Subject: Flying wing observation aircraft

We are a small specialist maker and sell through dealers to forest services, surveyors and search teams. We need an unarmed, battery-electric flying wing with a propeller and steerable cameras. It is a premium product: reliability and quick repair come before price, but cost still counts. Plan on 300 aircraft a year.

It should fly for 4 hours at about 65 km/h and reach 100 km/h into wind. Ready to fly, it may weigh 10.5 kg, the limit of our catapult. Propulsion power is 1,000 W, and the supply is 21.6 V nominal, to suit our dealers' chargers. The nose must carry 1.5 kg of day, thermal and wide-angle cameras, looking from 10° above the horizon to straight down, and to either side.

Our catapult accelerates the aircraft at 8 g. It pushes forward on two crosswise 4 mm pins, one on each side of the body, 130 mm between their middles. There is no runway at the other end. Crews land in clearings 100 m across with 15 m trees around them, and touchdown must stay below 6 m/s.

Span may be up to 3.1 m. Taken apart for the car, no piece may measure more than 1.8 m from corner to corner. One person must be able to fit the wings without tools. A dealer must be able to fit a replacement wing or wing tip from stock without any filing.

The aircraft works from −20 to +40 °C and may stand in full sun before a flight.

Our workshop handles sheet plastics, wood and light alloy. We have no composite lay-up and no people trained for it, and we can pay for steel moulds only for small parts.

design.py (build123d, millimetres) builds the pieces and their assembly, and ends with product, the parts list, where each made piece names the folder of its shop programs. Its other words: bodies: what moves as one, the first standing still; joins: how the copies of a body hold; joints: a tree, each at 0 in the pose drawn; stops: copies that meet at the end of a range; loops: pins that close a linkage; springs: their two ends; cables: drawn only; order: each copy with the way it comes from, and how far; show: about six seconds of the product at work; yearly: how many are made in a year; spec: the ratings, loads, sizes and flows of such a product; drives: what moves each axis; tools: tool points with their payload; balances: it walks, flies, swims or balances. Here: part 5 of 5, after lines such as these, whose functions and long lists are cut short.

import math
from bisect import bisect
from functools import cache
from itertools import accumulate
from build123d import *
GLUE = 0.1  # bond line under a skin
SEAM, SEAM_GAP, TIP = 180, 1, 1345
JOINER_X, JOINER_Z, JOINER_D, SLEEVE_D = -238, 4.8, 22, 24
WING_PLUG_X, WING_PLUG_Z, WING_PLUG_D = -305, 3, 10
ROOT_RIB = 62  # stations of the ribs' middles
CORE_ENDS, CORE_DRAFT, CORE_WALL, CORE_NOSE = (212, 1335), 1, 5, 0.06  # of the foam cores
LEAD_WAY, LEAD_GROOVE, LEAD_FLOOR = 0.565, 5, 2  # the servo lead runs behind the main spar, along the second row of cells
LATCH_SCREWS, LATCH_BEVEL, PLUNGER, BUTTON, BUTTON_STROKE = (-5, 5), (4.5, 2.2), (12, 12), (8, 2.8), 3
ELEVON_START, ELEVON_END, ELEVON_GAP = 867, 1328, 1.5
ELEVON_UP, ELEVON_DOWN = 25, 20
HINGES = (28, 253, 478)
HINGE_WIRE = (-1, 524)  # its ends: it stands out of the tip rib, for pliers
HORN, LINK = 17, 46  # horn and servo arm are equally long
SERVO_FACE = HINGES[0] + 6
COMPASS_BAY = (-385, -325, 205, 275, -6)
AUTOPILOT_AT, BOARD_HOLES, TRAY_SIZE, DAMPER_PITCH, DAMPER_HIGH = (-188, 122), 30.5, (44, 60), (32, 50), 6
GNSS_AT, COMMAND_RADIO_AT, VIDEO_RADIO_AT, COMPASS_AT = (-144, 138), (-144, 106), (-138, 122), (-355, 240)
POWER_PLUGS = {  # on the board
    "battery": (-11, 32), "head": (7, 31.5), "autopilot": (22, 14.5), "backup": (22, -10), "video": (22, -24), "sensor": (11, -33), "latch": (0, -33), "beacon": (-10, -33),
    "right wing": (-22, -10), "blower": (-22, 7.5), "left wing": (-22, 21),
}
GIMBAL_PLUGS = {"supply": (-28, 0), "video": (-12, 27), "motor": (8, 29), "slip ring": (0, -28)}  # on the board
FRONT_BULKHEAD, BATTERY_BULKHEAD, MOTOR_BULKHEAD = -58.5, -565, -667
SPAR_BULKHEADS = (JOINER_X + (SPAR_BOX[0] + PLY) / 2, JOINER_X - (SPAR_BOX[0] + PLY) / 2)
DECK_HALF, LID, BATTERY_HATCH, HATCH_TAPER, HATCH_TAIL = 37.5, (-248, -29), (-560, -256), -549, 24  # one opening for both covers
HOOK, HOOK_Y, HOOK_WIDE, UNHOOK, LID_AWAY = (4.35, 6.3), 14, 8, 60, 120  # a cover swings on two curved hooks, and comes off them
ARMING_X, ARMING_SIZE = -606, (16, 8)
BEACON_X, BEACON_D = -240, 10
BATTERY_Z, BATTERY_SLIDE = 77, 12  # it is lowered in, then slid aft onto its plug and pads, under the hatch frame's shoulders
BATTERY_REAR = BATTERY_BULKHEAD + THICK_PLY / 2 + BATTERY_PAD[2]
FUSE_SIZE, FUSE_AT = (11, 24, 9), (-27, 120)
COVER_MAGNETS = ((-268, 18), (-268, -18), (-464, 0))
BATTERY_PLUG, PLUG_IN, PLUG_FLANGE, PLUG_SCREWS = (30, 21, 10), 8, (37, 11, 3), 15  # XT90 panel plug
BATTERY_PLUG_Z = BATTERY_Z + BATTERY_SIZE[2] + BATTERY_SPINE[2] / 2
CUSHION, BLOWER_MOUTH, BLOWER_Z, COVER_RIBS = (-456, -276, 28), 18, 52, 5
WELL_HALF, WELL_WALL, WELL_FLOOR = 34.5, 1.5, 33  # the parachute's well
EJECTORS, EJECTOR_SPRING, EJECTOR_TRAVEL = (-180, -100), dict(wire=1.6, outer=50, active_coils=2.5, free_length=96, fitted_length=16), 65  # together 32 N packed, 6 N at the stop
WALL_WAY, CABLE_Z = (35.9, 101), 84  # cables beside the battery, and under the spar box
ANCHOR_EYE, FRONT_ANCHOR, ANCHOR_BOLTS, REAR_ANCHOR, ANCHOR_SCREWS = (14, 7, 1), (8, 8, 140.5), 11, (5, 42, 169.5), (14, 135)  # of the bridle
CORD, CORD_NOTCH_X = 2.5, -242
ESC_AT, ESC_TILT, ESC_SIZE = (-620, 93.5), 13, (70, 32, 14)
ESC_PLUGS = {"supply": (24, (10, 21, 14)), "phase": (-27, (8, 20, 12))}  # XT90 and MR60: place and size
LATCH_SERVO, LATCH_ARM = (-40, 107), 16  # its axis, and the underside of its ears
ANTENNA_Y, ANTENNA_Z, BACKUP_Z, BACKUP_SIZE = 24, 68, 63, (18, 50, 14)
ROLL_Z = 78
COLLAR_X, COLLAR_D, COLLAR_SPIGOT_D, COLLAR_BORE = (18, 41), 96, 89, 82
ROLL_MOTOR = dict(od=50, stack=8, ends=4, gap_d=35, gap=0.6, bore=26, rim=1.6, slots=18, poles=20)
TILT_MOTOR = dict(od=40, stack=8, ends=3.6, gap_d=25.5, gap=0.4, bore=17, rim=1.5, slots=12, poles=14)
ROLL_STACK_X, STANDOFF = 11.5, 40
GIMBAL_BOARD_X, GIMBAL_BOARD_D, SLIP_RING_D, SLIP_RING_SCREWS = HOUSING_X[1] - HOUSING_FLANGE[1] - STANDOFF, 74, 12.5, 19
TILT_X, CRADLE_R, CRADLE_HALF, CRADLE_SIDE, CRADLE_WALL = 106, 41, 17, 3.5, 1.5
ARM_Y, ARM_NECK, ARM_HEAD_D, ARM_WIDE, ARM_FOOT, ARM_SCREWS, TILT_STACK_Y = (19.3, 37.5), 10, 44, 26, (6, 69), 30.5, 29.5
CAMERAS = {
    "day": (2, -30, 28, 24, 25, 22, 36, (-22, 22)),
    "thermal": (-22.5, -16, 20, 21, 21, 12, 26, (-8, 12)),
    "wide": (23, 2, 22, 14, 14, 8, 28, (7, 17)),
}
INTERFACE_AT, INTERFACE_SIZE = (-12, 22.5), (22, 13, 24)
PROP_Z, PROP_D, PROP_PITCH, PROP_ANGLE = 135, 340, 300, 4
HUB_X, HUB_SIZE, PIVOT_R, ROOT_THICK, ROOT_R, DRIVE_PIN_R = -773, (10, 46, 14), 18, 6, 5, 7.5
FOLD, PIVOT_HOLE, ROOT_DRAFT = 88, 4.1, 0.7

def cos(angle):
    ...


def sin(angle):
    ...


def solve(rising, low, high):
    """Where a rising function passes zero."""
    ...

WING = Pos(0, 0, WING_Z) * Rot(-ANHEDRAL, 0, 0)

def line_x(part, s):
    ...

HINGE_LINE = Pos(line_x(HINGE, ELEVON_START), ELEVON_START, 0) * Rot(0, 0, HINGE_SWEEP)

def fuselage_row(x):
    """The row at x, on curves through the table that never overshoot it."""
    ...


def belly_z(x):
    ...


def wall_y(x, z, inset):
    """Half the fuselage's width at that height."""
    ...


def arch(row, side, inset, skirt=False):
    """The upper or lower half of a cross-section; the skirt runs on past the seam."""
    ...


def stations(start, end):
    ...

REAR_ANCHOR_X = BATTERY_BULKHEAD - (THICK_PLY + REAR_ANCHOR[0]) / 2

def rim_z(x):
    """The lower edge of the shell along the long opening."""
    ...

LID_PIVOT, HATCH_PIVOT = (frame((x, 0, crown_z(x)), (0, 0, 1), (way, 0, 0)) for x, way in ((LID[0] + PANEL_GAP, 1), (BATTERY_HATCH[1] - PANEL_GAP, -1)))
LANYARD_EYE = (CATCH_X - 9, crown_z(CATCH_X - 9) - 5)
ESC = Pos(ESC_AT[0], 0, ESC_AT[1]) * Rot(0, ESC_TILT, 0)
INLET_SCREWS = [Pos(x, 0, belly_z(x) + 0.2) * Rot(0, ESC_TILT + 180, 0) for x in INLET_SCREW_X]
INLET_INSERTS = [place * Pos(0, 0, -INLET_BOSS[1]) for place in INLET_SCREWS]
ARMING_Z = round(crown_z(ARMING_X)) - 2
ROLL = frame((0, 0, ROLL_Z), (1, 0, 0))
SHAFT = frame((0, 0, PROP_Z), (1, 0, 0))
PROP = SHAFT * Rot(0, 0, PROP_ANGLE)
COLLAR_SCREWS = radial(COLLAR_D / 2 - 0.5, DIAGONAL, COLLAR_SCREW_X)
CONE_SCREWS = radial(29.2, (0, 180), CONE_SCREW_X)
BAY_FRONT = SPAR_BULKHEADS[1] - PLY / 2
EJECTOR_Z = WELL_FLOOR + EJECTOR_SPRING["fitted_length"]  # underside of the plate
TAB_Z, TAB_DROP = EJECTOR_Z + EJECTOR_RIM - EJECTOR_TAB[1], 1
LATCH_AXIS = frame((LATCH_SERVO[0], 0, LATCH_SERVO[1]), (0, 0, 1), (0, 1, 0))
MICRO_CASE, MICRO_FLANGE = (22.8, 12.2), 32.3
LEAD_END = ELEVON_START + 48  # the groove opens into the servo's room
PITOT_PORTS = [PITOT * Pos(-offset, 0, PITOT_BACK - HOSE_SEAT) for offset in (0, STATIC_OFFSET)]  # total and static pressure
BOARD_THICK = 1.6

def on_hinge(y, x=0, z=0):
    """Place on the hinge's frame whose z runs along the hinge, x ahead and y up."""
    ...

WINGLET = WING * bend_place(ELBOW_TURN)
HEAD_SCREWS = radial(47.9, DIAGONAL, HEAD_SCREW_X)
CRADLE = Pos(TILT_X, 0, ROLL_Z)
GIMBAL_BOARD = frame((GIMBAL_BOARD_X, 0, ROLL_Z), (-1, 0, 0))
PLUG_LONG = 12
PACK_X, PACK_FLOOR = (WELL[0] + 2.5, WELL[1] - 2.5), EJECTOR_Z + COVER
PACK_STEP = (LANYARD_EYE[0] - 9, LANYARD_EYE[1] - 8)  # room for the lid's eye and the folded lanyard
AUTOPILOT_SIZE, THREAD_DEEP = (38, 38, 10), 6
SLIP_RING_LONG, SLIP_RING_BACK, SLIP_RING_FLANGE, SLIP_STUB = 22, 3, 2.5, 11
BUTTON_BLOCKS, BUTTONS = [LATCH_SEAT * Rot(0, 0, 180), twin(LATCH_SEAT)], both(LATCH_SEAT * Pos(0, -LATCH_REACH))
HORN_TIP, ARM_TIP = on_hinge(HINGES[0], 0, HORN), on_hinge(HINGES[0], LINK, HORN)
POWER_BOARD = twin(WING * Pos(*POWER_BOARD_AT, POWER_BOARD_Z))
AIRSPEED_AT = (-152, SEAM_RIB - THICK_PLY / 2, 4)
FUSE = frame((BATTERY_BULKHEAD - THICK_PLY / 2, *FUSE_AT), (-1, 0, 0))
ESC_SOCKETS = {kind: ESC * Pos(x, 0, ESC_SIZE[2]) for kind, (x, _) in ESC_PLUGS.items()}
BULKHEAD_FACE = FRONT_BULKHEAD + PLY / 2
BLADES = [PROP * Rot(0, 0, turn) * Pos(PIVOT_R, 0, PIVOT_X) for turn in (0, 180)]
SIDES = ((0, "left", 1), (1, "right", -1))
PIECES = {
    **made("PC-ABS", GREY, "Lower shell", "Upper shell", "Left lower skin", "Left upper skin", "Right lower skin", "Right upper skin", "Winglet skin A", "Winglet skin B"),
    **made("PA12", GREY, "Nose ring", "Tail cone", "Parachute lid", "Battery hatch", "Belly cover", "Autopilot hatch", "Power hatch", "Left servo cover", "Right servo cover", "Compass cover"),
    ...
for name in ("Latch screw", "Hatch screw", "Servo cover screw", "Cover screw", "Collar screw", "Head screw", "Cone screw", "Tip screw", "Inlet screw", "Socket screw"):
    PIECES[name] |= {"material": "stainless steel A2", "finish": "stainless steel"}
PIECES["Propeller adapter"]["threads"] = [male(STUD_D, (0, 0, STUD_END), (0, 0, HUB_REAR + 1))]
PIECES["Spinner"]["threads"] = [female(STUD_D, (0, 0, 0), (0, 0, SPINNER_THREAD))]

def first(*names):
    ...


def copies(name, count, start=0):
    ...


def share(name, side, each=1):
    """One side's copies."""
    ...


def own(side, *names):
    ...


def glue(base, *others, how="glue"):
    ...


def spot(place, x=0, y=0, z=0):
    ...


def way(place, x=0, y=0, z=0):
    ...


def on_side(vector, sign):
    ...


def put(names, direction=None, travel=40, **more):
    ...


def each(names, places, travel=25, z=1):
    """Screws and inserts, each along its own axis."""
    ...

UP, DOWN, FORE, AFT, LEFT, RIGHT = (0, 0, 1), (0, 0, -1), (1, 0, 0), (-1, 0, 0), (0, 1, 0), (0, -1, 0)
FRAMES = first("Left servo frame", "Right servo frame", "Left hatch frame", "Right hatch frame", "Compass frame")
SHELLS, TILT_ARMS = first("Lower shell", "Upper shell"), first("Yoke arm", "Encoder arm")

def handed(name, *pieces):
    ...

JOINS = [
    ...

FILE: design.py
    *glue("Roll housing-1", *copies("Roll bearing outer", 2)), *glue("Roll shaft-1", *copies("Roll bearing inner", 2), how="press"),
    *glue("Roll housing-1", "Roll stator-1"), *glue("Roll shaft-1", *first("Roll rotor", "Roll encoder ring", "Slip ring rotor")),
    ["Roll circlip-1", "Roll shaft-1", "snap"], ["Roll encoder reader-1", "Gimbal board-1", "solder"],
    *[own(side, piece, "Trunnion") + [how] for side in (0, 1) for piece, how in (("Tilt bearing inner", "press"), ("Tilt circlip", "snap"))],
    *[join for side, arm in enumerate(TILT_ARMS) for join in glue(arm, *own(side, "Arm dowel", "Arm bush"), how="press")],
    *glue(*first("Yoke arm", "Tilt bearing outer", "Tilt stator")), *glue("Encoder arm-1", "Tilt encoder reader-1"), *glue("Trunnion-1", "Tilt rotor-1"), *glue("Trunnion-2", "Tilt encoder ring-1"),
    *glue("Cradle cover-1", *copies("Cradle insert", 3), how="press"), *glue("Camera cradle-1", *copies("Cradle dowel", 2), *copies("Tilt stop", 2), how="press"), *glue("Camera cradle-1", "Camera interface-1"),
    *glue(*first("Front bed", "Head shell", "Front window")), *glue(*first("Lower bed", "Head shell", "Lower window")),
    ["Drive pin-1", "Propeller adapter-1", "press"], ["Cable bush-1", "Yoke base-1", "press"],
]

ROD_FITTINGS = (("Jam nut", "Clevis"), ("Left-hand nut", "Left-hand clevis"))
CAMERA_NAMES = [f"{kind.capitalize()} camera" for kind in CAMERAS]
BODIES = {
    "airframe": ["Lower shell-1"],
    "head": [
        *first("Roll shaft", "Roll circlip", "Roll rotor", "Roll encoder ring", "Slip ring rotor", "Yoke base", "Cable bush", "Tilt stator", "Tilt encoder reader", "Head shell"),
        *first("Front window", "Lower window", "Front bed", "Lower bed"), *[copy for name in ("Roll bearing inner", "Arm dowel", "Arm bush", "Tilt bearing outer") for copy in copies(name, 2)], *TILT_ARMS,
        *[copy for name in ("Base screw", "Arm screw", "Head screw") for copy in copies(name, 4)],
    ],
    "cradle": [
        *first("Camera cradle", "Cradle cover", "Tilt rotor", "Tilt encoder ring", "Camera interface", *CAMERA_NAMES),
        *[copy for name in ("Plate screw", "Trunnion screw", "Cradle insert", "Cradle screw") for copy in copies(name, 3)],
        *[copy for name in ("Trunnion", "Tilt bearing inner", "Tilt circlip", "Cradle dowel", "Tilt stop", *(f"{camera} screw" for camera in CAMERA_NAMES)) for copy in copies(name, 2)],
    ],
    "propeller": [*first("Motor bell", "Propeller adapter", "Drive pin", "Propeller hub", "Spinner"), *[copy for name in ("Set screw", "Pivot screw", "Pivot washer", "Pivot nut") for copy in copies(name, 2)]],
    **{f"{name} blade": own(side, "Blade") for side, name, _ in SIDES},
    **{f"{name} elevon": [f"{name.capitalize()} elevon-1", *own(side, "Horn"), *share("Knuckle", side, 2)] for side, name, _ in SIDES},
    **{f"{name} servo arm": own(side, "Servo arm") for side, name, _ in SIDES},
    **{f"{name} pushrod": [*own(side, "Pushrod", *ROD_FITTINGS[0], *ROD_FITTINGS[1]), *share("Clevis pin", side, 2), *share("Pin clip", side, 2)] for side, name, _ in SIDES},
    "latch arm": ["Latch arm-1"],
    "lid": ["Parachute lid-1"],
    "ejector": first("Ejector plate", "Parachute"),
    **{f"{name} button": own(side, "Button") for side, name, _ in SIDES},
}


def hinge(name, on, moves, at, axis, **more):
    return {"name": name, "type": "hinge", "on": on, "moves": moves, "at": list(at), "axis": list(axis), **more}


def slide(name, at, axis, **more):
    return {**hinge(name, "airframe", name, at, axis, **more), "type": "slide"}


def elevon_pin(place, sign):
    """Positive angles raise the trailing edge on either side."""
    return on_side(spot(place), sign), [-sign * v for v in on_side(way(place, z=1), sign)]


THROW, LID_OFF = [-ELEVON_DOWN, ELEVON_UP], {"latch": 90, "lid.turn": UNHOOK, "lid.slide": LID_AWAY}
JOINTS = [
    hinge("roll", "airframe", "head", (COLLAR_X[1], 0, ROLL_Z), FORE, range=[-170, 170]),
    hinge("tilt", "head", "cradle", (TILT_X, 0, ROLL_Z), LEFT, range=[-20, 100]),
    hinge("propeller", "airframe", "propeller", (HUB_X, 0, PROP_Z), FORE),
    *[hinge(f"{name} blade", "propeller", f"{name} blade", spot(BLADES[side]), way(BLADES[side], y=1), range=[0, FOLD], holds_by="load") for side, name, _ in SIDES],
    *[hinge(f"{name} servo", "airframe", f"{name} servo arm", *elevon_pin(on_hinge(HINGES[0], LINK), sign), range=THROW) for _, name, sign in SIDES],
    *[hinge(f"{name} elevon", "airframe", f"{name} elevon", *elevon_pin(on_hinge(HINGES[1]), sign), range=THROW) for _, name, sign in SIDES],
    *[hinge(f"{name} pushrod", f"{name} servo arm", f"{name} pushrod", *elevon_pin(ARM_TIP, sign), range=[-ELEVON_UP, ELEVON_DOWN]) for _, name, sign in SIDES],
    hinge("latch", "airframe", "latch arm", spot(LATCH_AXIS), UP, range=[0, 90]),
    {
        **slide("lid", spot(LID_PIVOT), UP, range={"turn": [0, UNHOOK], "slide": [0, LID_AWAY]}, after={"latch": 90, "lid.turn": UNHOOK}, holds_by="load"),
        "type": "turn-slide", "about": RIGHT, "comes_out": True,
    },
    slide("ejector", (sum(EJECTORS) / 2, 0, EJECTOR_Z), UP, range=[-TAB_DROP, EJECTOR_TRAVEL], after=LID_OFF, holds_by=first("Parachute", "Parachute lid")),
    *[slide(f"{name} button", spot(BUTTONS[side]), way(BUTTONS[side], z=-1), range=[0, BUTTON_STROKE], holds_by=own(side, "Plunger", "Button")) for side, name, _ in SIDES],
]

def wing_steps(side, name, sign):
    """Both outer panels are built in the lower skin, and closed with the upper one."""
    lower, upper, elevon, elbow, cover, wedge, *cores = handed(name, "lower skin", "upper skin", "elevon", "elbow", "servo cover", "joiner block", "nose core", "rear core", "tail core")
    up, out, back, along = (on_side(way(place, *v), sign) for place, v in ((WING, UP), (WING, LEFT), (WING * HINGE_LINE, AFT), (WING * HINGE_LINE, LEFT)))
    down, inward = [-v for v in up], [-v for v in out]
    bays = [side] + [4] * side
    scaled = lambda vector, by: [round(v * by, 2) for v in vector]
    caps, pins = share("Spar cap", side, 2), share("Clevis pin", side, 2)
    winglet_in = on_side(way(WINGLET, *UP), sign)
    inner, outer = own(side, *(("Winglet skin A", "Winglet skin B")[::sign]))
    return [
        {"group": f"{name} root rib", "steps": [
            put(own(side, "Panel root rib")), put(own(side, "Rear pin", "Wing plug"), inward), put(own(side, "Latch block"), out), put(share("Latch insert", side, 2), up)]},
        {"group": f"{name} spar", "steps": [
            put(own(side, "Main web")), put(caps[0], down), put(caps[1], up), put(wedge, FORE), put([f"@{name} root rib"], inward), put(own(side, "Panel sleeve"), inward, 200)]},
        {"group": f"{name} tip rib", "steps": [put(own(side, "Tip rib")), put(own(side, "Tee nut"), inward)]},
        {"group": f"{name} rear spar", "steps": [put(own(side, "Rear spar")), put(share("Hinge eye", side, 3), back)]},
        {"group": f"{name} elevon", "steps": [put(elevon), put(own(side, "Horn") + share("Knuckle", side, 2), up)]},
        {"group": f"{name} servo", "steps": [put(cover), put(own(side, "Elevon servo", "Servo arm"), up), put(share("Servo screw", side, 2), up)]},
        {"group": f"{name} pushrod", "steps": [
            put(own(side, "Pushrod")), *[put(own(side, part), scaled(back, by)) for parts, by in zip(ROD_FITTINGS, (1, -1)) for part in parts]]},
        {"group": f"{name} winglet", "steps": [
            put(outer), put([elbow, *own(side, "Winglet cap")], winglet_in), put(own(side, "Winglet spar"), winglet_in), put(own(side, "Winglet core"), winglet_in), put(inner, winglet_in),
            put(share("Tip pin", side, 2), inward)]},
        {"group": f"{name} wing", "steps": [
            put(lower), put([FRAMES[k] for k in bays], up), put([insert for k in bays for insert in share("Cover insert", k, 4)], down), put([f"@{name} spar"], up, 60),
            put([f"@{name} tip rib"], up, 60), put([f"@{name} rear spar"], up, 60), put(own(side, "Inner tail rib", "Outer tail rib"), up), put(cores, up, 60), put(upper, up, 60),
            put([f"@{name} elevon"], path=[scaled(back, 2.5), scaled(up, 40)]), put(own(side, "Hinge wire"), along, HINGE_WIRE[1] + 10),
            put([f"@{name} servo"], down), *([put(["@compass"], down)] if side else []), put(share("Servo cover screw", side, 4) + copies("Cover screw", 4 * side, 8), down),
            put([f"@{name} pushrod"], up), put(pins, scaled(along, -1), 10), put(share("Pin clip", side, 2), back, 5), put([f"@{name} winglet"], out), put(own(side, "Tip screw"), out, 60),
            put(own(side, "Wing latch"), up), put(share("Latch screw", side, 2), up)]},
    ]


def centre_steps(side, name, sign):
    up, out = (on_side(way(WING, *v), sign) for v in (UP, LEFT))
    inward = [-v for v in out]
    return [
        put(handed(name, "seam strip"), (0, sign, 0)), put(own(side, "Centre sleeve"), out, 60), put(own(side, "Root rib"), out, 140), put(own(side, "Catapult lug"), out, 140),
        put(share("Lug screw", side, 2), out), put(share("Lug washer", side, 2), inward, 12), put(share("Lug nut", side, 2), inward, 12), put(own(side, "Seam rib"), out),
        put(own(side, "Wing socket"), out), put(own(side, "Button block"), up), put(own(side, "Plunger", "Button"), up),
    ]


def fitting_steps(side, name, sign):
    up, out = (on_side(way(WING, *v), sign) for v in (UP, LEFT))
    down = [-v for v in up]
    return [
        put([f"@{('autopilot', 'power')[side]} hatch"], down), put(share("Cover screw", side, 4), down),
        put(own(side, "Joiner"), out, 200), put([f"@{name} wing"], out, 200, aside={own(side, "Button")[0]: [round(v * BUTTON_STROKE, 3) for v in down]}),
    ]


def hooked(name, pivot):
    """A cover is hooked in and swung down."""
    return put(name, UP, turn={"at": spot(pivot), "axis": way(pivot, y=-1), "angle": UNHOOK})


LEFT_UP, RIGHT_UP = way(WING, z=1), on_side(way(WING, z=1), -1)
ORDER = [
    {"group": "compass", "steps": [put("Compass cover-1"), put("Compass-1", RIGHT_UP)]},
    *[step for side in SIDES for step in wing_steps(*side)],
    {"group": "autopilot", "steps": [put("Autopilot tray-1"), put("Autopilot-1", LEFT_UP), put(copies("Autopilot screw", 4), way(WING, z=-1))]},
    {"group": "autopilot hatch", "steps": [put("Autopilot hatch-1"), put([*copies("Damper", 4), *first("Satellite receiver", "Command radio")], LEFT_UP), put(["@autopilot"], LEFT_UP)]},
    {"group": "power hatch", "steps": [put("Power hatch-1"), put([*copies("Board insert", 4), "Video radio-1"], RIGHT_UP), put("Power board-1", RIGHT_UP), put(copies("Power board screw", 4), RIGHT_UP)]},
    {"group": "front bulkhead", "steps": [put("Front bulkhead-1"), put([*copies("Antenna", 2), "Backup cell-1"], FORE)]},
    {"group": "well", "steps": [put("Ejector plate-1"), put("Well wall-1", LEFT), put("Well wall-2", RIGHT), put(["@front bulkhead"], FORE)]},
    {"group": "tray", "steps": [put("Battery tray-1"), put([*copies("Tray rail", 2), "Tray nut-1"], DOWN), put(copies("Magnet", 3), UP)]},
    {"group": "battery bulkhead", "steps": [
        put("Battery bulkhead-1"), put("Rear anchor-1", AFT), put(copies("Battery pad", 2), FORE),
        put(copies("Rear anchor screw", 2), FORE), put(copies("Anchor nut", 2), AFT)]},
    {"group": "centre frame", "steps": [
        put("Spar box-1"), put("Front anchor-1", UP), put(copies("Front anchor screw", 2), UP), put("Front spar bulkhead-1", FORE), put("Rear spar bulkhead-1", AFT), put("Battery pad-3", AFT),
        put(["@well"], FORE), put(["@tray"], AFT), put(["@battery bulkhead"], AFT), *[step for side in SIDES for step in centre_steps(*side)], put("Airspeed sensor-1", UP)]},
    {"group": "pitot", "steps": [put("Pitot holder-1"), put("Pitot tube-1", FORE), put("Pitot nose-1", FORE), put(first("Capillary", "Static port"), AFT, 90)]},
    {"group": "latch", "steps": [put("Latch servo bracket-1"), put(first("Latch servo", "Latch arm"), FORE), put(copies("Latch servo screw", 2), UP)]},
    {"group": "motor", "steps": [put("Motor mount-1"), put(first("Motor stator", "Motor bell"), AFT), put(copies("Motor screw", 4), FORE)]},
    {"group": "motor bulkhead", "steps": [put("Motor bulkhead-1"), put(copies("Mount nut", 4), FORE)]},
    {"group": "inlet frame", "steps": [put("Inlet frame-1"), *each(copies("Inlet insert", 2), INLET_INSERTS)]},
    {"group": "air inlet", "steps": [
        put("Air inlet-1"), put("Motor controller-1", way(ESC, z=1)), put(copies("Cable tie", 2), in_place="tied"), put(first("Supply plug", "Phase plug"), way(ESC, z=1))]},
    {"group": "upper shell", "steps": [
        put("Upper shell-1"), put(first("Deck frame", "Tail block"), DOWN, 80), put("Hatch frame-1", DOWN, 80), put("Hatch insert-1", UP)]},
    {"group": "cradle side", "steps": [put("Cradle cover-1"), put("Trunnion-2", RIGHT), put(copies("Trunnion screw", 3) + copies("Cradle insert", 3), LEFT, 50)]},
    {"group": "shaft", "steps": [put("Roll shaft-1"), put("Yoke base-1", FORE), put(copies("Base screw", 4) + ["Cable bush-1"], FORE)]},
    *[{"group": f"{name} arm", "steps": [put(TILT_ARMS[side]), put(own(side, "Tilt bearing outer", "Tilt bearing inner"), (0, sign, 0)), put(own(side, "Arm bush"), (0, sign, 0)), put(own(side, "Arm dowel"), AFT)]} for side, name, sign in SIDES],
    {"group": "yoke", "steps": [
        put("Camera cradle-1"), put(["Trunnion-1", *copies("Tilt stop", 2)], LEFT), put(copies("Plate screw", 3) + copies("Cradle dowel", 2), RIGHT),
        put(first(*CAMERA_NAMES, "Camera interface"), RIGHT, 50),
        put([screw for camera in CAMERA_NAMES for screw in copies(f"{camera} screw", 2)], LEFT), put(["@cradle side"], RIGHT), put(copies("Cradle screw", 3), LEFT),
        *[step for side, name, sign in SIDES for step in (put([f"@{name} arm"], (0, sign, 0)), put(own(side, "Tilt circlip"), (0, sign, 0)))],
        put(first("Tilt stator", "Tilt rotor"), LEFT), put(first("Tilt encoder ring", "Tilt encoder reader"), RIGHT), put(["@shaft"], AFT), put(copies("Arm screw", 4), FORE)]},
    {"group": "gimbal board", "steps": [put("Gimbal board-1"), put("Roll encoder reader-1", FORE)]},
    {"group": "head shell", "steps": [put("Head shell-1"), put(first("Front bed", "Lower bed"), in_place="poured"), put("Front window-1", FORE), put("Lower window-1", DOWN)]},
    {"group": "camera head", "steps": [
        put("Roll housing-1"), *[put(own(k, "Roll bearing outer", "Roll bearing inner"), FORE) for k in (1, 0)], put("Collar-1", FORE, 50), put(copies("Housing screw", 4), FORE),
        put(["@yoke"], FORE, 60), put("Roll circlip-1", AFT), put(first("Roll stator", "Roll rotor"), AFT), put("Roll encoder ring-1", AFT), put(first("Slip ring", "Slip ring rotor"), AFT, 50),
        put(copies("Standoff", 4), AFT, 50), put(["@gimbal board"], AFT, 50), put(copies("Gimbal board screw", 4) + copies("Slip ring screw", 2), AFT),
        put(["@head shell"], FORE, 120), *each(copies("Head screw", 4), [ROLL * place for place in HEAD_SCREWS])]},
    {"group": "belly cover", "steps": [put("Belly cover-1"), put(copies("Magnet", 3, 3), UP)]},
    {"group": "propeller", "steps": [
        put("Propeller hub-1"), *[step for k, blade in enumerate(BLADES) for step in (
            put(own(k, "Blade"), way(blade, x=1)), put(own(k, "Pivot screw"), way(blade, y=1)), *[put(own(k, part), way(blade, y=-1)) for part in ("Pivot washer", "Pivot nut")])]]},
    put("Lower shell-1"),
    put(first("Beacon", "Ejector base", "Left nose strip", "Right nose strip") + FRAMES[2:4], UP, 120),
    put(["@inlet frame"], UP, 80),
    put(share("Cover insert", 2, 4), way(WING, z=-1)),
    put(share("Cover insert", 3, 4), on_side(way(WING, z=-1), -1)),
    put(copies("Ejector spring", 2), UP, 100),
    put(["@centre frame"], UP, 130),
    put(["@motor bulkhead"], UP, 80),
    put(["@pitot"], UP),
    put("Nose ring-1", UP, 110),
    put(["@upper shell"], UP, 90),
    # Battery plug, arming socket, fuse holder and supply plug are soldered into one harness on the bench. It goes in, and comes out again, through the air inlet's opening.
    put("Battery plug-1", path=[[-34, 0, 0], [0, 0, -100]]),
    put(copies("Plug screw", 2), path=[[30, 0, 0], [0, 0, 40]]),
    put("Arming socket-1", DOWN, 100),
    put(copies("Socket screw", 2), UP),
    put("Fuse holder-1", path=[[-20, 0, 0], [0, -FUSE_AT[0], 0], [0, 0, -80]]),
    put(["@motor"], AFT),
    put(copies("Mount screw", 4), AFT, 80),
    put(["@air inlet"], DOWN, 60),
    *each(copies("Inlet screw", 2), INLET_SCREWS),
    put(first("Lid seal", "Hatch seal"), UP),
    put("Parachute-1", UP, 130),
    hooked("Parachute lid-1", LID_PIVOT),
    put(["@latch"], path=[[6, 0, 0], [0, 0, -6], [9, 0, 0], [0, 0, -19], [90, 0, 0]]),  # with the lid off, the servo unscrews from above
    put("Tail cone-1", AFT, 110),
    *each(copies("Cone screw", 2), [SHAFT * place for place in CONE_SCREWS]),
    put(["@camera head"], FORE, 60),
    *each(copies("Collar screw", 4), [ROLL * place for place in COLLAR_SCREWS]),
    put("Cushion-1", DOWN, 60),
    put(first("Battery", "Battery loop"), path=[[BATTERY_SLIDE, 0, 0], [0, 0, 110]]),
    put("Battery block-1", UP, 100),
    put("Block screw-1", UP, 90),
    put(["@belly cover"], DOWN, 60),
    hooked("Battery hatch-1", HATCH_PIVOT),
    put("Hatch screw-1", UP),
    *[step for side in SIDES for step in fitting_steps(*side)],
    put("Propeller adapter-1", AFT, 50),
    put(copies("Set screw", 2), way(PROP, y=-1)),
    put("Drive pin-1", AFT),
    put(["@propeller"], AFT),
    put("Spinner-1", AFT),
    put("Arming plug-1", UP),
]


def cable(d, finish, *points, body="airframe"):
    return {"d": d, "finish": f"{finish} rubber", "through": [[body, [round(v, 1) for v in point]] for point in points]}


def in_wing(sign, *points):
    return [on_side(spot(WING, *point), sign) for point in points]


def power_plug(name, aside=0):
    """Down into a socket of the power board."""
    x, y = POWER_PLUGS[name]
    return [spot(POWER_BOARD, x + aside, y, z) for z in (11, BOARD_THICK)]


def gimbal_plug(name):
    return [spot(GIMBAL_BOARD, *GIMBAL_PLUGS[name], z) for z in (12, BOARD_THICK)]


def along_wall(sign, above=0):
    """Forward through the battery's bulkhead, beside the battery, and under the spar box."""
    y, z = WALL_WAY
    wall = [(x, sign * (y + out), z + above) for x, out in ((BATTERY_BULKHEAD - 3, 0), (-550, 0), (-490, 1.5), (-400, 3), (-310, 3))]
    return [*wall, (-280, sign * 38.5, 88 + above), *[(x, sign * 38.3, CABLE_Z + above) for x in SPAR_BULKHEADS[::-1]], (-207, sign * 40, 90 + above)]


def round_well(sign, x, z):
    """From the root rib, outside the well's wall, to the room between the spar bulkheads."""
    return [*in_wing(sign, (x, ROOT_RIB, 5)), (x - 2, sign * 44, 97), (-211, sign * 41.8, z + 4), (SPAR_BULKHEADS[0], sign * 41.8, z), (-230, sign * 40, z - 3), (-236, sign * 28, z - 8)]


def to_nose(sign, x, z):
    """From the root rib, outside the well's wall, through the front bulkhead."""
    return [*in_wing(sign, (x, ROOT_RIB, 5)), (x + 14, sign * 43, 101), (x + 32, sign * 40.3, (101 + z) / 2), (-85, sign * 40.3, z), (FRONT_BULKHEAD + 2, sign * 40.3, z)]


def over_board(name, *points):
    """Up out of a socket of the power board, and on through the right wing's root."""
    return [*power_plug(name)[::-1], *in_wing(-1, *points)]


def bight(centre, radius, start, end, z):
    """A slack lead's turn, between two angles."""
    step = 45 if end > start else -45
    return [(centre[0] + radius * cos(angle), centre[1] + radius * sin(angle), z) for angle in range(start, end + step, step)]


def nose_bight(centre, radius, start, end, x):
    """The same across the nose bay."""
    return [(x, y, z) for y, z, _ in bight(centre, radius, start, end, x)]


def to_seam(sign):
    """Over the joiner to the socket in the seam rib."""
    return in_wing(sign, (JOINER_X, 138, 19), (-260, 142, 14), (-290, 147, 5), (-303, 156, WING_PLUG_Z), (WING_PLUG_X, SEAM - PLUG_LONG, WING_PLUG_Z))


def servo_lead(sign):
    groove = [(line_x(LEAD_WAY, s), s, LEAD_FLOOR + 1.4) for s in (*range(COMPASS_BAY[3] - 10, ELEVON_START, 127), LEAD_END - 30, LEAD_END - 15)]
    slack = [(64.5, 18, 4.5), (64, 32, 8), *bight((75, 46), 11, 180, 0, 8), *bight((76, 27), 10, 0, -180, 3.5)]  # with the servo's own plug in it
    servo = [on_side(spot(WING * HINGE_LINE, *point), sign) for point in (*slack, (66, SERVO_FACE, 2))]
    start = (line_x(LEAD_WAY, CORE_ENDS[0] - 2), CORE_ENDS[0] - 2, LEAD_FLOOR + 1.4)
    return cable(2.5, "black", *in_wing(sign, (WING_PLUG_X, SEAM + PLUG_LONG, WING_PLUG_Z), (WING_PLUG_X - 5, SEAM + PLUG_LONG + 8, WING_PLUG_Z), start, *groove), *servo)


def cord(d, colour, *runs):
    """Each run is a body and its points."""
    return {"d": d, "finish": f"{colour} fabric", "through": [spot for body, *points in runs for spot in cable(d, colour, *points, body=body)["through"]]}


def on_back(x, y):
    """Just outside the upper shell."""
    edge = arch(fuselage_row(x), 1, -CORD / 2 - GLUE)
    return tuple(edge @ solve(lambda u: y - (edge @ u).Y, 0, 0.5))


def front_bridle():
    """Braided polyethylene, 12 kN; a spliced loop through the front anchor."""
    half = [(PACK_X[0] - 8, 6, 137), (JOINER_X + 8, 7, 138), (JOINER_X + 4, 7, FRONT_ANCHOR[2] - 0.5), (JOINER_X + 1, 5, FRONT_ANCHOR[2])]
    loop = [*half, (JOINER_X + 0.5, 0, FRONT_ANCHOR[2]), *[(x, -y, z) for x, y, z in half[::-1]]]
    return cord(4, "white", ("ejector", (PACK_X[0], 6, 137)), ("airframe", *loop), ("ejector", (PACK_X[0], -6, 137)))


def rear_bridle():
    """Braided polyethylene, 6 kN, spliced through the rear anchor. It lies taped on the shell, below the battery hatch: with it the aircraft hangs level."""
    side = [(x, wall_y(x, rim_z(x) - 4, -CORD / 2 - GLUE), rim_z(x) - 4) for x in stations(CORD_NOTCH_X - 18, HATCH_TAPER - 4)]
    out = [(-230, 26, 134.5), (CORD_NOTCH_X + 1, 27, 135), (CORD_NOTCH_X, 31.5, 137.5), (CORD_NOTCH_X, 32.9, 142), on_back(CORD_NOTCH_X, 35.5), on_back(CORD_NOTCH_X - 2, 39)]
    eye = [(REAR_ANCHOR_X + x, y, REAR_ANCHOR[2]) for x, y in ((5, 2), (2, 0), (-3, 1), (-5, 5), (-3, 9), (3, 9.5))]
    return cord(CORD, "#b9bcc0", ("ejector", (PACK_X[0], 26, 135)), ("airframe", *out, *side, on_back(-558, 36.5), on_back(-561, 32), on_back(-562.5, 25), on_back(-563, 16), on_back(-563, 8), *eye))


def lanyard():
    """Coiled on the pack; the lid, caught by the wind, draws the bag off the canopy."""
    middle, turns = (PACK_STEP[0] + PACK_X[1]) / 2, 3
    lap = [(4, -24), (4, 0), (4, 24), (0, 28), (-4, 24), (-4, 0), (-4, -24), (0, -28)]
    coil = [(middle + x, y, PACK_STEP[1] + 0.7 + k * 1.1 / len(lap)) for k, (x, y) in enumerate(lap * turns)]
    return cord(1, "white", ("ejector", (middle + 4, -28, PACK_STEP[1]), *coil, (LANYARD_EYE[0], -16, LANYARD_EYE[1] - 1.5)), ("lid", *[(LANYARD_EYE[0], y, LANYARD_EYE[1]) for y in (-4, 1.5)]))


def yoke_way(sign):
    """From the slip ring through the roll shaft and the window of an arm."""
    return [(x, sign * y, ROLL_Z) for x, y in ((GIMBAL_BOARD_X + SLIP_RING_LONG + SLIP_STUB, 1), (46, 1), (53, 1.5), (57, 7), (61.5, 14), (64, 24), (67, 33))]


def esc_plug(kind, y):
    """Straight down into a plug on the motor controller."""
    return [spot(ESC_SOCKETS[kind], 0, y, ESC_PLUGS[kind][1][2] + z) for z in (5, 0)]


def phase(y):
    """From its plug, in a slack bight, and under the motor mount."""
    bight = [(-647, y, 135), (-653, y, 137), (-658, y, 132), (-659.5, y, 120), (-660.5, y, 110), (-663.5, y, 105.3)]
    return cable(3, "black", *esc_plug("phase", y)[::-1], *bight, (MOTOR_BULKHEAD - 3, y, 104.8), (-679, y, 105), (-684, y, 109), (-685, y, PROP_Z - 18))


PLUG_END, SOCKET_END, POLE = BATTERY_REAR - BATTERY_PLUG[0] + PLUG_IN, ARMING_Z - 14, 5
AUTOPILOT_SIDE = AUTOPILOT_AT[1] - AUTOPILOT_SIZE[1] / 2
FUSE_TOP, FUSE_FOOT = ([spot(FUSE, x, way * FUSE_SIZE[1] / 2, FUSE_SIZE[2] / 2) for x in (-2, 2)] for way in (-1, 1))
# The battery's leads and the propeller motor's phases are single cores; every other lead is several cores drawn as one
# The motor controller's leads are slack enough for it to hang under the belly, where their plugs are pulled.
# Bights in the leads let the camera head and the servo covers come out, and the power hatch swing open, before their plugs are pulled
CABLES = [
    cable(4.5, "red", (PLUG_END, POLE, BATTERY_PLUG_Z), (-586, POLE, 147), (-592, 4, 142), (-599, 1, 142), (ARMING_X + 4, 0, SOCKET_END)),
    cable(4.5, "red", (ARMING_X - 4, 0, SOCKET_END), (-612, 1, 143), (-622, 6, 141), (-632, 13, 139), (-630, 21, 131), (-616, 21, 129), (-602, 14, 131), (-592, 7, 129), *esc_plug("supply", POLE)),
    cable(4.5, "black", (PLUG_END, -POLE, BATTERY_PLUG_Z), (-588, -7, 148), (-602, -13, 146), (-620, -13, 144), (-632, -14, 138), (-629, -21, 130), (-615, -20, 128), (-602, -14, 131), (-592, -7, 129), *esc_plug("supply", -POLE)),
    *[phase(y) for y in (-5, 0, 5)],
    cable(2.5, "red", (ARMING_X - 4, -2.5, SOCKET_END), (-609, -5, 141), (-598, -11, 138), (-586, -22, 138), (-576, -28, 138), FUSE_TOP[0]),
    cable(2.5, "black", (PLUG_END, -8.5, BATTERY_PLUG_Z - 3), (-584, -13, 142), (-579, -21, 141), (-574, -24.5, 137), FUSE_TOP[1]),
    cable(2.5, "red", FUSE_FOOT[0], (-573, -30.5, 104), (-571, -34, 102.5), *along_wall(-1, 1.5), *in_wing(-1, (-196, ROOT_RIB, 6), (-193, 80, 14)), *power_plug("battery", 2.5)),
    cable(2.5, "black", FUSE_FOOT[1], (-573.5, -26, 102), (-573, -32, 99.5), *along_wall(-1, -1.5), *in_wing(-1, (-199, ROOT_RIB, 4), (-198, 80, 14)), *power_plug("battery", -2.5)),
    cable(2, "white", spot(ESC, 0, 10, ESC_SIZE[2]), (-615, 12, 115), (-622, 20, 119), (-632, 25, 114), (-622, 27, 108), (-596, 27, 104), (-574, 33, 100.5), *along_wall(1), *in_wing(1, (-202, ROOT_RIB, 2), (-202, AUTOPILOT_SIDE, 3))),  # throttle and telemetry
    cable(4, "black", *over_board("autopilot", (-168, 90, 17), (-184, 74, 11)), *round_well(-1, -190, 87), (-238, 0, 78), *round_well(1, -194, 87)[::-1], *in_wing(1, (-192, AUTOPILOT_SIDE, 5))),
    cable(2.5, "black", *over_board("left wing", (-205, 84, 12)), *round_well(-1, -202, 82), (-238, 0, 73), *round_well(1, -205, 82)[::-1], *in_wing(1, (-212, 90, 9), (-214, 118, 12), (-220, 134, 16)), *to_seam(1)),
    cable(3, "black", *over_board("right wing", (-205, 126, 15), (-204.5, 118, 19), *bight((-216, 109), 12, 0, -180, 19), (-228, 122, 19), (-231, 133, 19)), *to_seam(-1)),
    servo_lead(1),
    servo_lead(-1),
    cable(1.5, "white", *in_wing(-1, (WING_PLUG_X - 2, SEAM + PLUG_LONG, WING_PLUG_Z), (-326, 207, 4), (-343, 228, 5), (*COMPASS_AT, COMPASS_BAY[4] + 5))),
    cable(1.5, "white", *in_wing(1, (-169, 134, 5), (-160, 135, 7), (-151, 137, 6), (-147, 138, 2))),  # satellite receiver
    cable(1.5, "white", *in_wing(1, (-169, 110, 5), (-160, 109, 6), (-151, 107, 4), (-147, 106, 0))),  # command radio
    *[cable(1.5, "grey", *in_wing(sign, (-144, s, -3), (-143, 84, 1)), *to_nose(sign, -132, 81), (-49, sign * 36, 81), (-48, sign * 28, 80), (BULKHEAD_FACE + 2, sign * ANTENNA_Y, 80)) for sign, s in ((1, 94), (-1, 97))],
    cable(2.5, "black", *over_board("latch", (-180, 136, 17), (-174, 84, 18)), *to_nose(-1, -164, 96), (-47, -35, 95), (-41, -22, 94), (LATCH_SERVO[0], -MICRO_CASE[1] - 4.5, 95)),
    cable(2.5, "red", *over_board("backup", (-155, 116, 15), (-152, 84, 11)), *to_nose(-1, -146, 86), (-46, -36, 85), (-44, -22, 80), (-48, -BACKUP_SIZE[0] / 2, 76)),
    cable(4, "black", *over_board("head", (-172, 76, 13)), *to_nose(-1, -170, 102), (-44, -39, 98), (-35, -36, 84), *nose_bight((-14, 59), 19, 180, 450, -33), (-28, -24, ROLL_Z), *gimbal_plug("supply")),
    cable(2, "red", *over_board("video", (-155, 142, 12), (-149, 138, 10), (-147, 136, 4))),
    cable(2, "blue", *in_wing(-1, (-130, 97, 0), (-130, 84, 3)), *to_nose(-1, -126, 91), (-44, -41, 84), (-30, -40, 72), (-27, -28, 67), *nose_bight((14, 59), 8, 90, -90, -27), (-27, -2, 51), (-24.5, -9, 51), *gimbal_plug("video")),
    cable(1.5, "white", *over_board("sensor", (-169, 151, 14), (-158, 149, 17), *bight((-134, 155), 6, -90, 90, 15), (-163, 159, 13), (-172, 160, 12), (-175, 166, 8), (-170, 170, 4.5), (AIRSPEED_AT[0] - 10, 170, 4))),
    *[cable(3, "clear", spot(port), spot(port, z=-6), *in_wing(-1, (AIRSPEED_AT[0] + 10, s, 2))) for port, s in zip(PITOT_PORTS, (168, 171.6))],  # total and static pressure
    cable(2, "red", *over_board("blower", (-209, 100, 15), (-209, 80, 11)), *round_well(-1, -206, 78), (-244, -16, 58), (SPAR_BULKHEADS[1], -10, 57), (-263, -8, 62), (CUSHION[1], -8, 66)),
    cable(1.5, "white", *over_board("beacon", (-198, 140, 16), (-200, 88, 17)), *round_well(-1, -198, 75), (-239, -8, 50), (BEACON_X, 0, 41), (BEACON_X, 0, belly_z(BEACON_X) + 6)),
    front_bridle(),
    rear_bridle(),
    lanyard(),
    cord(1.5, "white", ("airframe", (COVER_MAGNETS[0][0], 12, 38), (-272, 7, 36), (-272, -2, 35), (-267, -8, 35), (-262, -4, 36), (BAY_FRONT, 2, 36))),  # tether of the belly cover
    cable(2, "black", spot(ROLL, 8, -19.5, ROLL_STACK_X - ROLL_MOTOR["ends"]), spot(ROLL, 8, -25, 1.5), spot(ROLL, 8, -35, -0.5), spot(ROLL, 9, -38.2, -7), spot(ROLL, 8, -36.5, -16), *gimbal_plug("motor")),
    cable(3, "white", spot(GIMBAL_BOARD, z=SLIP_RING_BACK), spot(GIMBAL_BOARD, 0, -3, 14.5), spot(GIMBAL_BOARD, 0, -14, 20.5), *gimbal_plug("slip ring")),
    cable(1.6, "black", *yoke_way(1), (78, 41, ROLL_Z), (86, 43, ROLL_Z), (90, TILT_STACK_Y + TILT_MOTOR["stack"] + TILT_MOTOR["ends"], ROLL_Z), body="head"),
    cable(1.2, "white", *[(x, y, z + 1.6) for x, y, z in yoke_way(-1)], (78, -39, ROLL_Z + 2), (86, -40, ROLL_Z + 2), (90, -TILT_STACK_Y - 4, ROLL_Z + 2), body="head"),
    cable(1.4, "blue", *yoke_way(-1), (80, -41, ROLL_Z), (96, -43.5, ROLL_Z), (104, -41, ROLL_Z), (TILT_X, -34, ROLL_Z), body="head"),  # micro-coaxial cores
]
CABLES[-1]["through"] += cable(1.4, "blue", *[spot(CRADLE, *p) for p in ((0, -18, 0), (-1, -14, 1.5), (-3, -12.75, 5), (-9, -12.75, 16), (-11, -12.75, 20), (-12, -12, 22))], body="cradle")["through"]
INTERFACE_REAR, INTERFACE_FRONT = (INTERFACE_AT[0] + way * INTERFACE_SIZE[0] / 2 for way in (-1, 1))
CABLES += [cable(1.4, "blue", *[spot(CRADLE, *point) for point in lead], body="cradle") for lead in (
    ((INTERFACE_REAR, -2, 19), (-30, -2, 17), (-34, -2, 11), (-33, -2, 6), (CAMERAS["day"][1], -2, 4)),
    ((INTERFACE_REAR, 3, 20), (-31, 3, 17), (-35, 3, 8), (-34, 3, -8), (-28, 3, -17), (CAMERAS["thermal"][1], 3, -21)),
    ((INTERFACE_FRONT, 0, 23), (CAMERAS["wide"][1], 0, 23)),
)]
UP_MOST, DOWN_MOST = ELEVON_UP - 1, 1 - ELEVON_DOWN  # the autopilot stays short of the ends

product = {
    "name": "Flying wing observation aircraft",
    "yearly": 300,
    "pieces": PIECES,
    "bodies": BODIES,
    "joins": JOINS,
    "joints": JOINTS,
    "loops": [dict(zip(("at", "axis"), elevon_pin(HORN_TIP, sign)), between=[f"{name} pushrod", f"{name} elevon"]) for _, name, sign in SIDES],
    "stops": [
        *[{"joint": f"{name} blade", "at": FOLD, "between": [*own(side, "Blade"), "Propeller hub-1"]} for side, name, _ in SIDES],
        {"joint": "ejector", "at": EJECTOR_TRAVEL, "between": first("Ejector plate", "Well wall")},
    ],
    "springs": [{"copy": copy, "from": ["airframe", [x, 0, WELL_FLOOR]], "to": ["ejector", [x, 0, EJECTOR_Z]]} for copy, x in zip(copies("Ejector spring", 2), EJECTORS)],
    "drives": [
        {"joint": "roll", "by": first("Roll stator", "Roll rotor"), "rated": 0.25, "peak": 0.7, "speed": 120},
        {"joint": "tilt", "by": first("Tilt stator", "Tilt rotor"), "rated": 0.1, "peak": 0.28, "speed": 120},
        {"joint": "propeller", "by": first("Motor stator", "Motor bell"), "rated": 0.8, "peak": 1.2, "speed": 48000},
        *[{"joint": f"{name} servo", "by": own(side, "Elevon servo", "Servo arm"), "rated": 0.4, "peak": 1, "speed": 400} for side, name, _ in SIDES],
        {"joint": "latch", "by": first("Latch servo", "Latch arm"), "rated": 0.2, "peak": 0.55, "speed": 400},
    ],
    "tools": [{"on": "Collar-1", "at": [TILT_X, 0, ROLL_Z], "payload_kg": 1.5}],
    "balances": True,  # it flies; its centre of gravity lies 9% of the mean chord ahead of the neutral point, and raised elevons trim that out
    # Supply rails
    # Main: battery, 21.6 V, 60 A, through the arming plug (the stop, ahead of every load) to the 80 A controller; its three phases go to the motor.
    # Board: from the arming plug by the in-line fuse of 15 A to the power board, where each branch has its own fuse:
    #   camera head 5 A, video radio 1 A, servos 3 A, logic 2 A, blower 3 A, the backup's charger 0.5 A.
    # Servos: step-down, 6 V, 5 A, by a socket for each wing and the seam plugs to the elevon servos. The autopilot gives their pulses, and the throttle.
    # Reserve: the battery or the backup cell, joined by diodes. The autopilot holds the backup's switch on from launch to landing. It feeds the blower and the logic.
    # Logic: step-down, 5 V, 3 A, to the autopilot, satellite receiver, command radio, compass, airspeed sensor, beacon and latch servo.
    #   The autopilot reads the battery's volts from a divider, and its current from the controller.
    # Head: two three-phase drivers of 2.5 A peak, with shunts, on the gimbal board. The roll motor has its own lead and the roll reader sits on the board;
    #   the tilt motor, its reader and the camera interface, which feeds the cameras and switches their video, are fed through the slip ring. No joint has a brake.
    #   Its 5 V step-down gives 3 A; the cameras, their interface, both readers and the logic draw 0.8 A of it.
    "cables": CABLES,
    "order": ORDER,
    "show": [
        {"move": {"propeller": -1080, "left servo": UP_MOST, "right servo": UP_MOST, "tilt": 60}, "seconds": 1.5, "steady": True},
        {"move": {"propeller": -2160, "left servo": DOWN_MOST, "right servo": UP_MOST, "roll": 90, "tilt": 90}, "seconds": 1.5, "steady": True},
        {"move": {"propeller": -3240, "left servo": UP_MOST, "right servo": DOWN_MOST, "roll": -90, "tilt": 30}, "seconds": 1.5, "steady": True},
        {"move": {"left servo": 0, "right servo": 0, "roll": -170, "tilt": 90, "left blade": FOLD, "right blade": FOLD, "latch": 90}, "seconds": 1},
        {"move": {"lid.turn": UNHOOK}, "seconds": 0.3},
        {"move": {"lid.slide": LID_AWAY, "ejector": EJECTOR_TRAVEL}, "seconds": 0.5},
    ],
    "spec": {"size": [None, 2815, None], "grams": 10500, "volts": 21.6, "watts": 1000, "run_hours": 4},
}
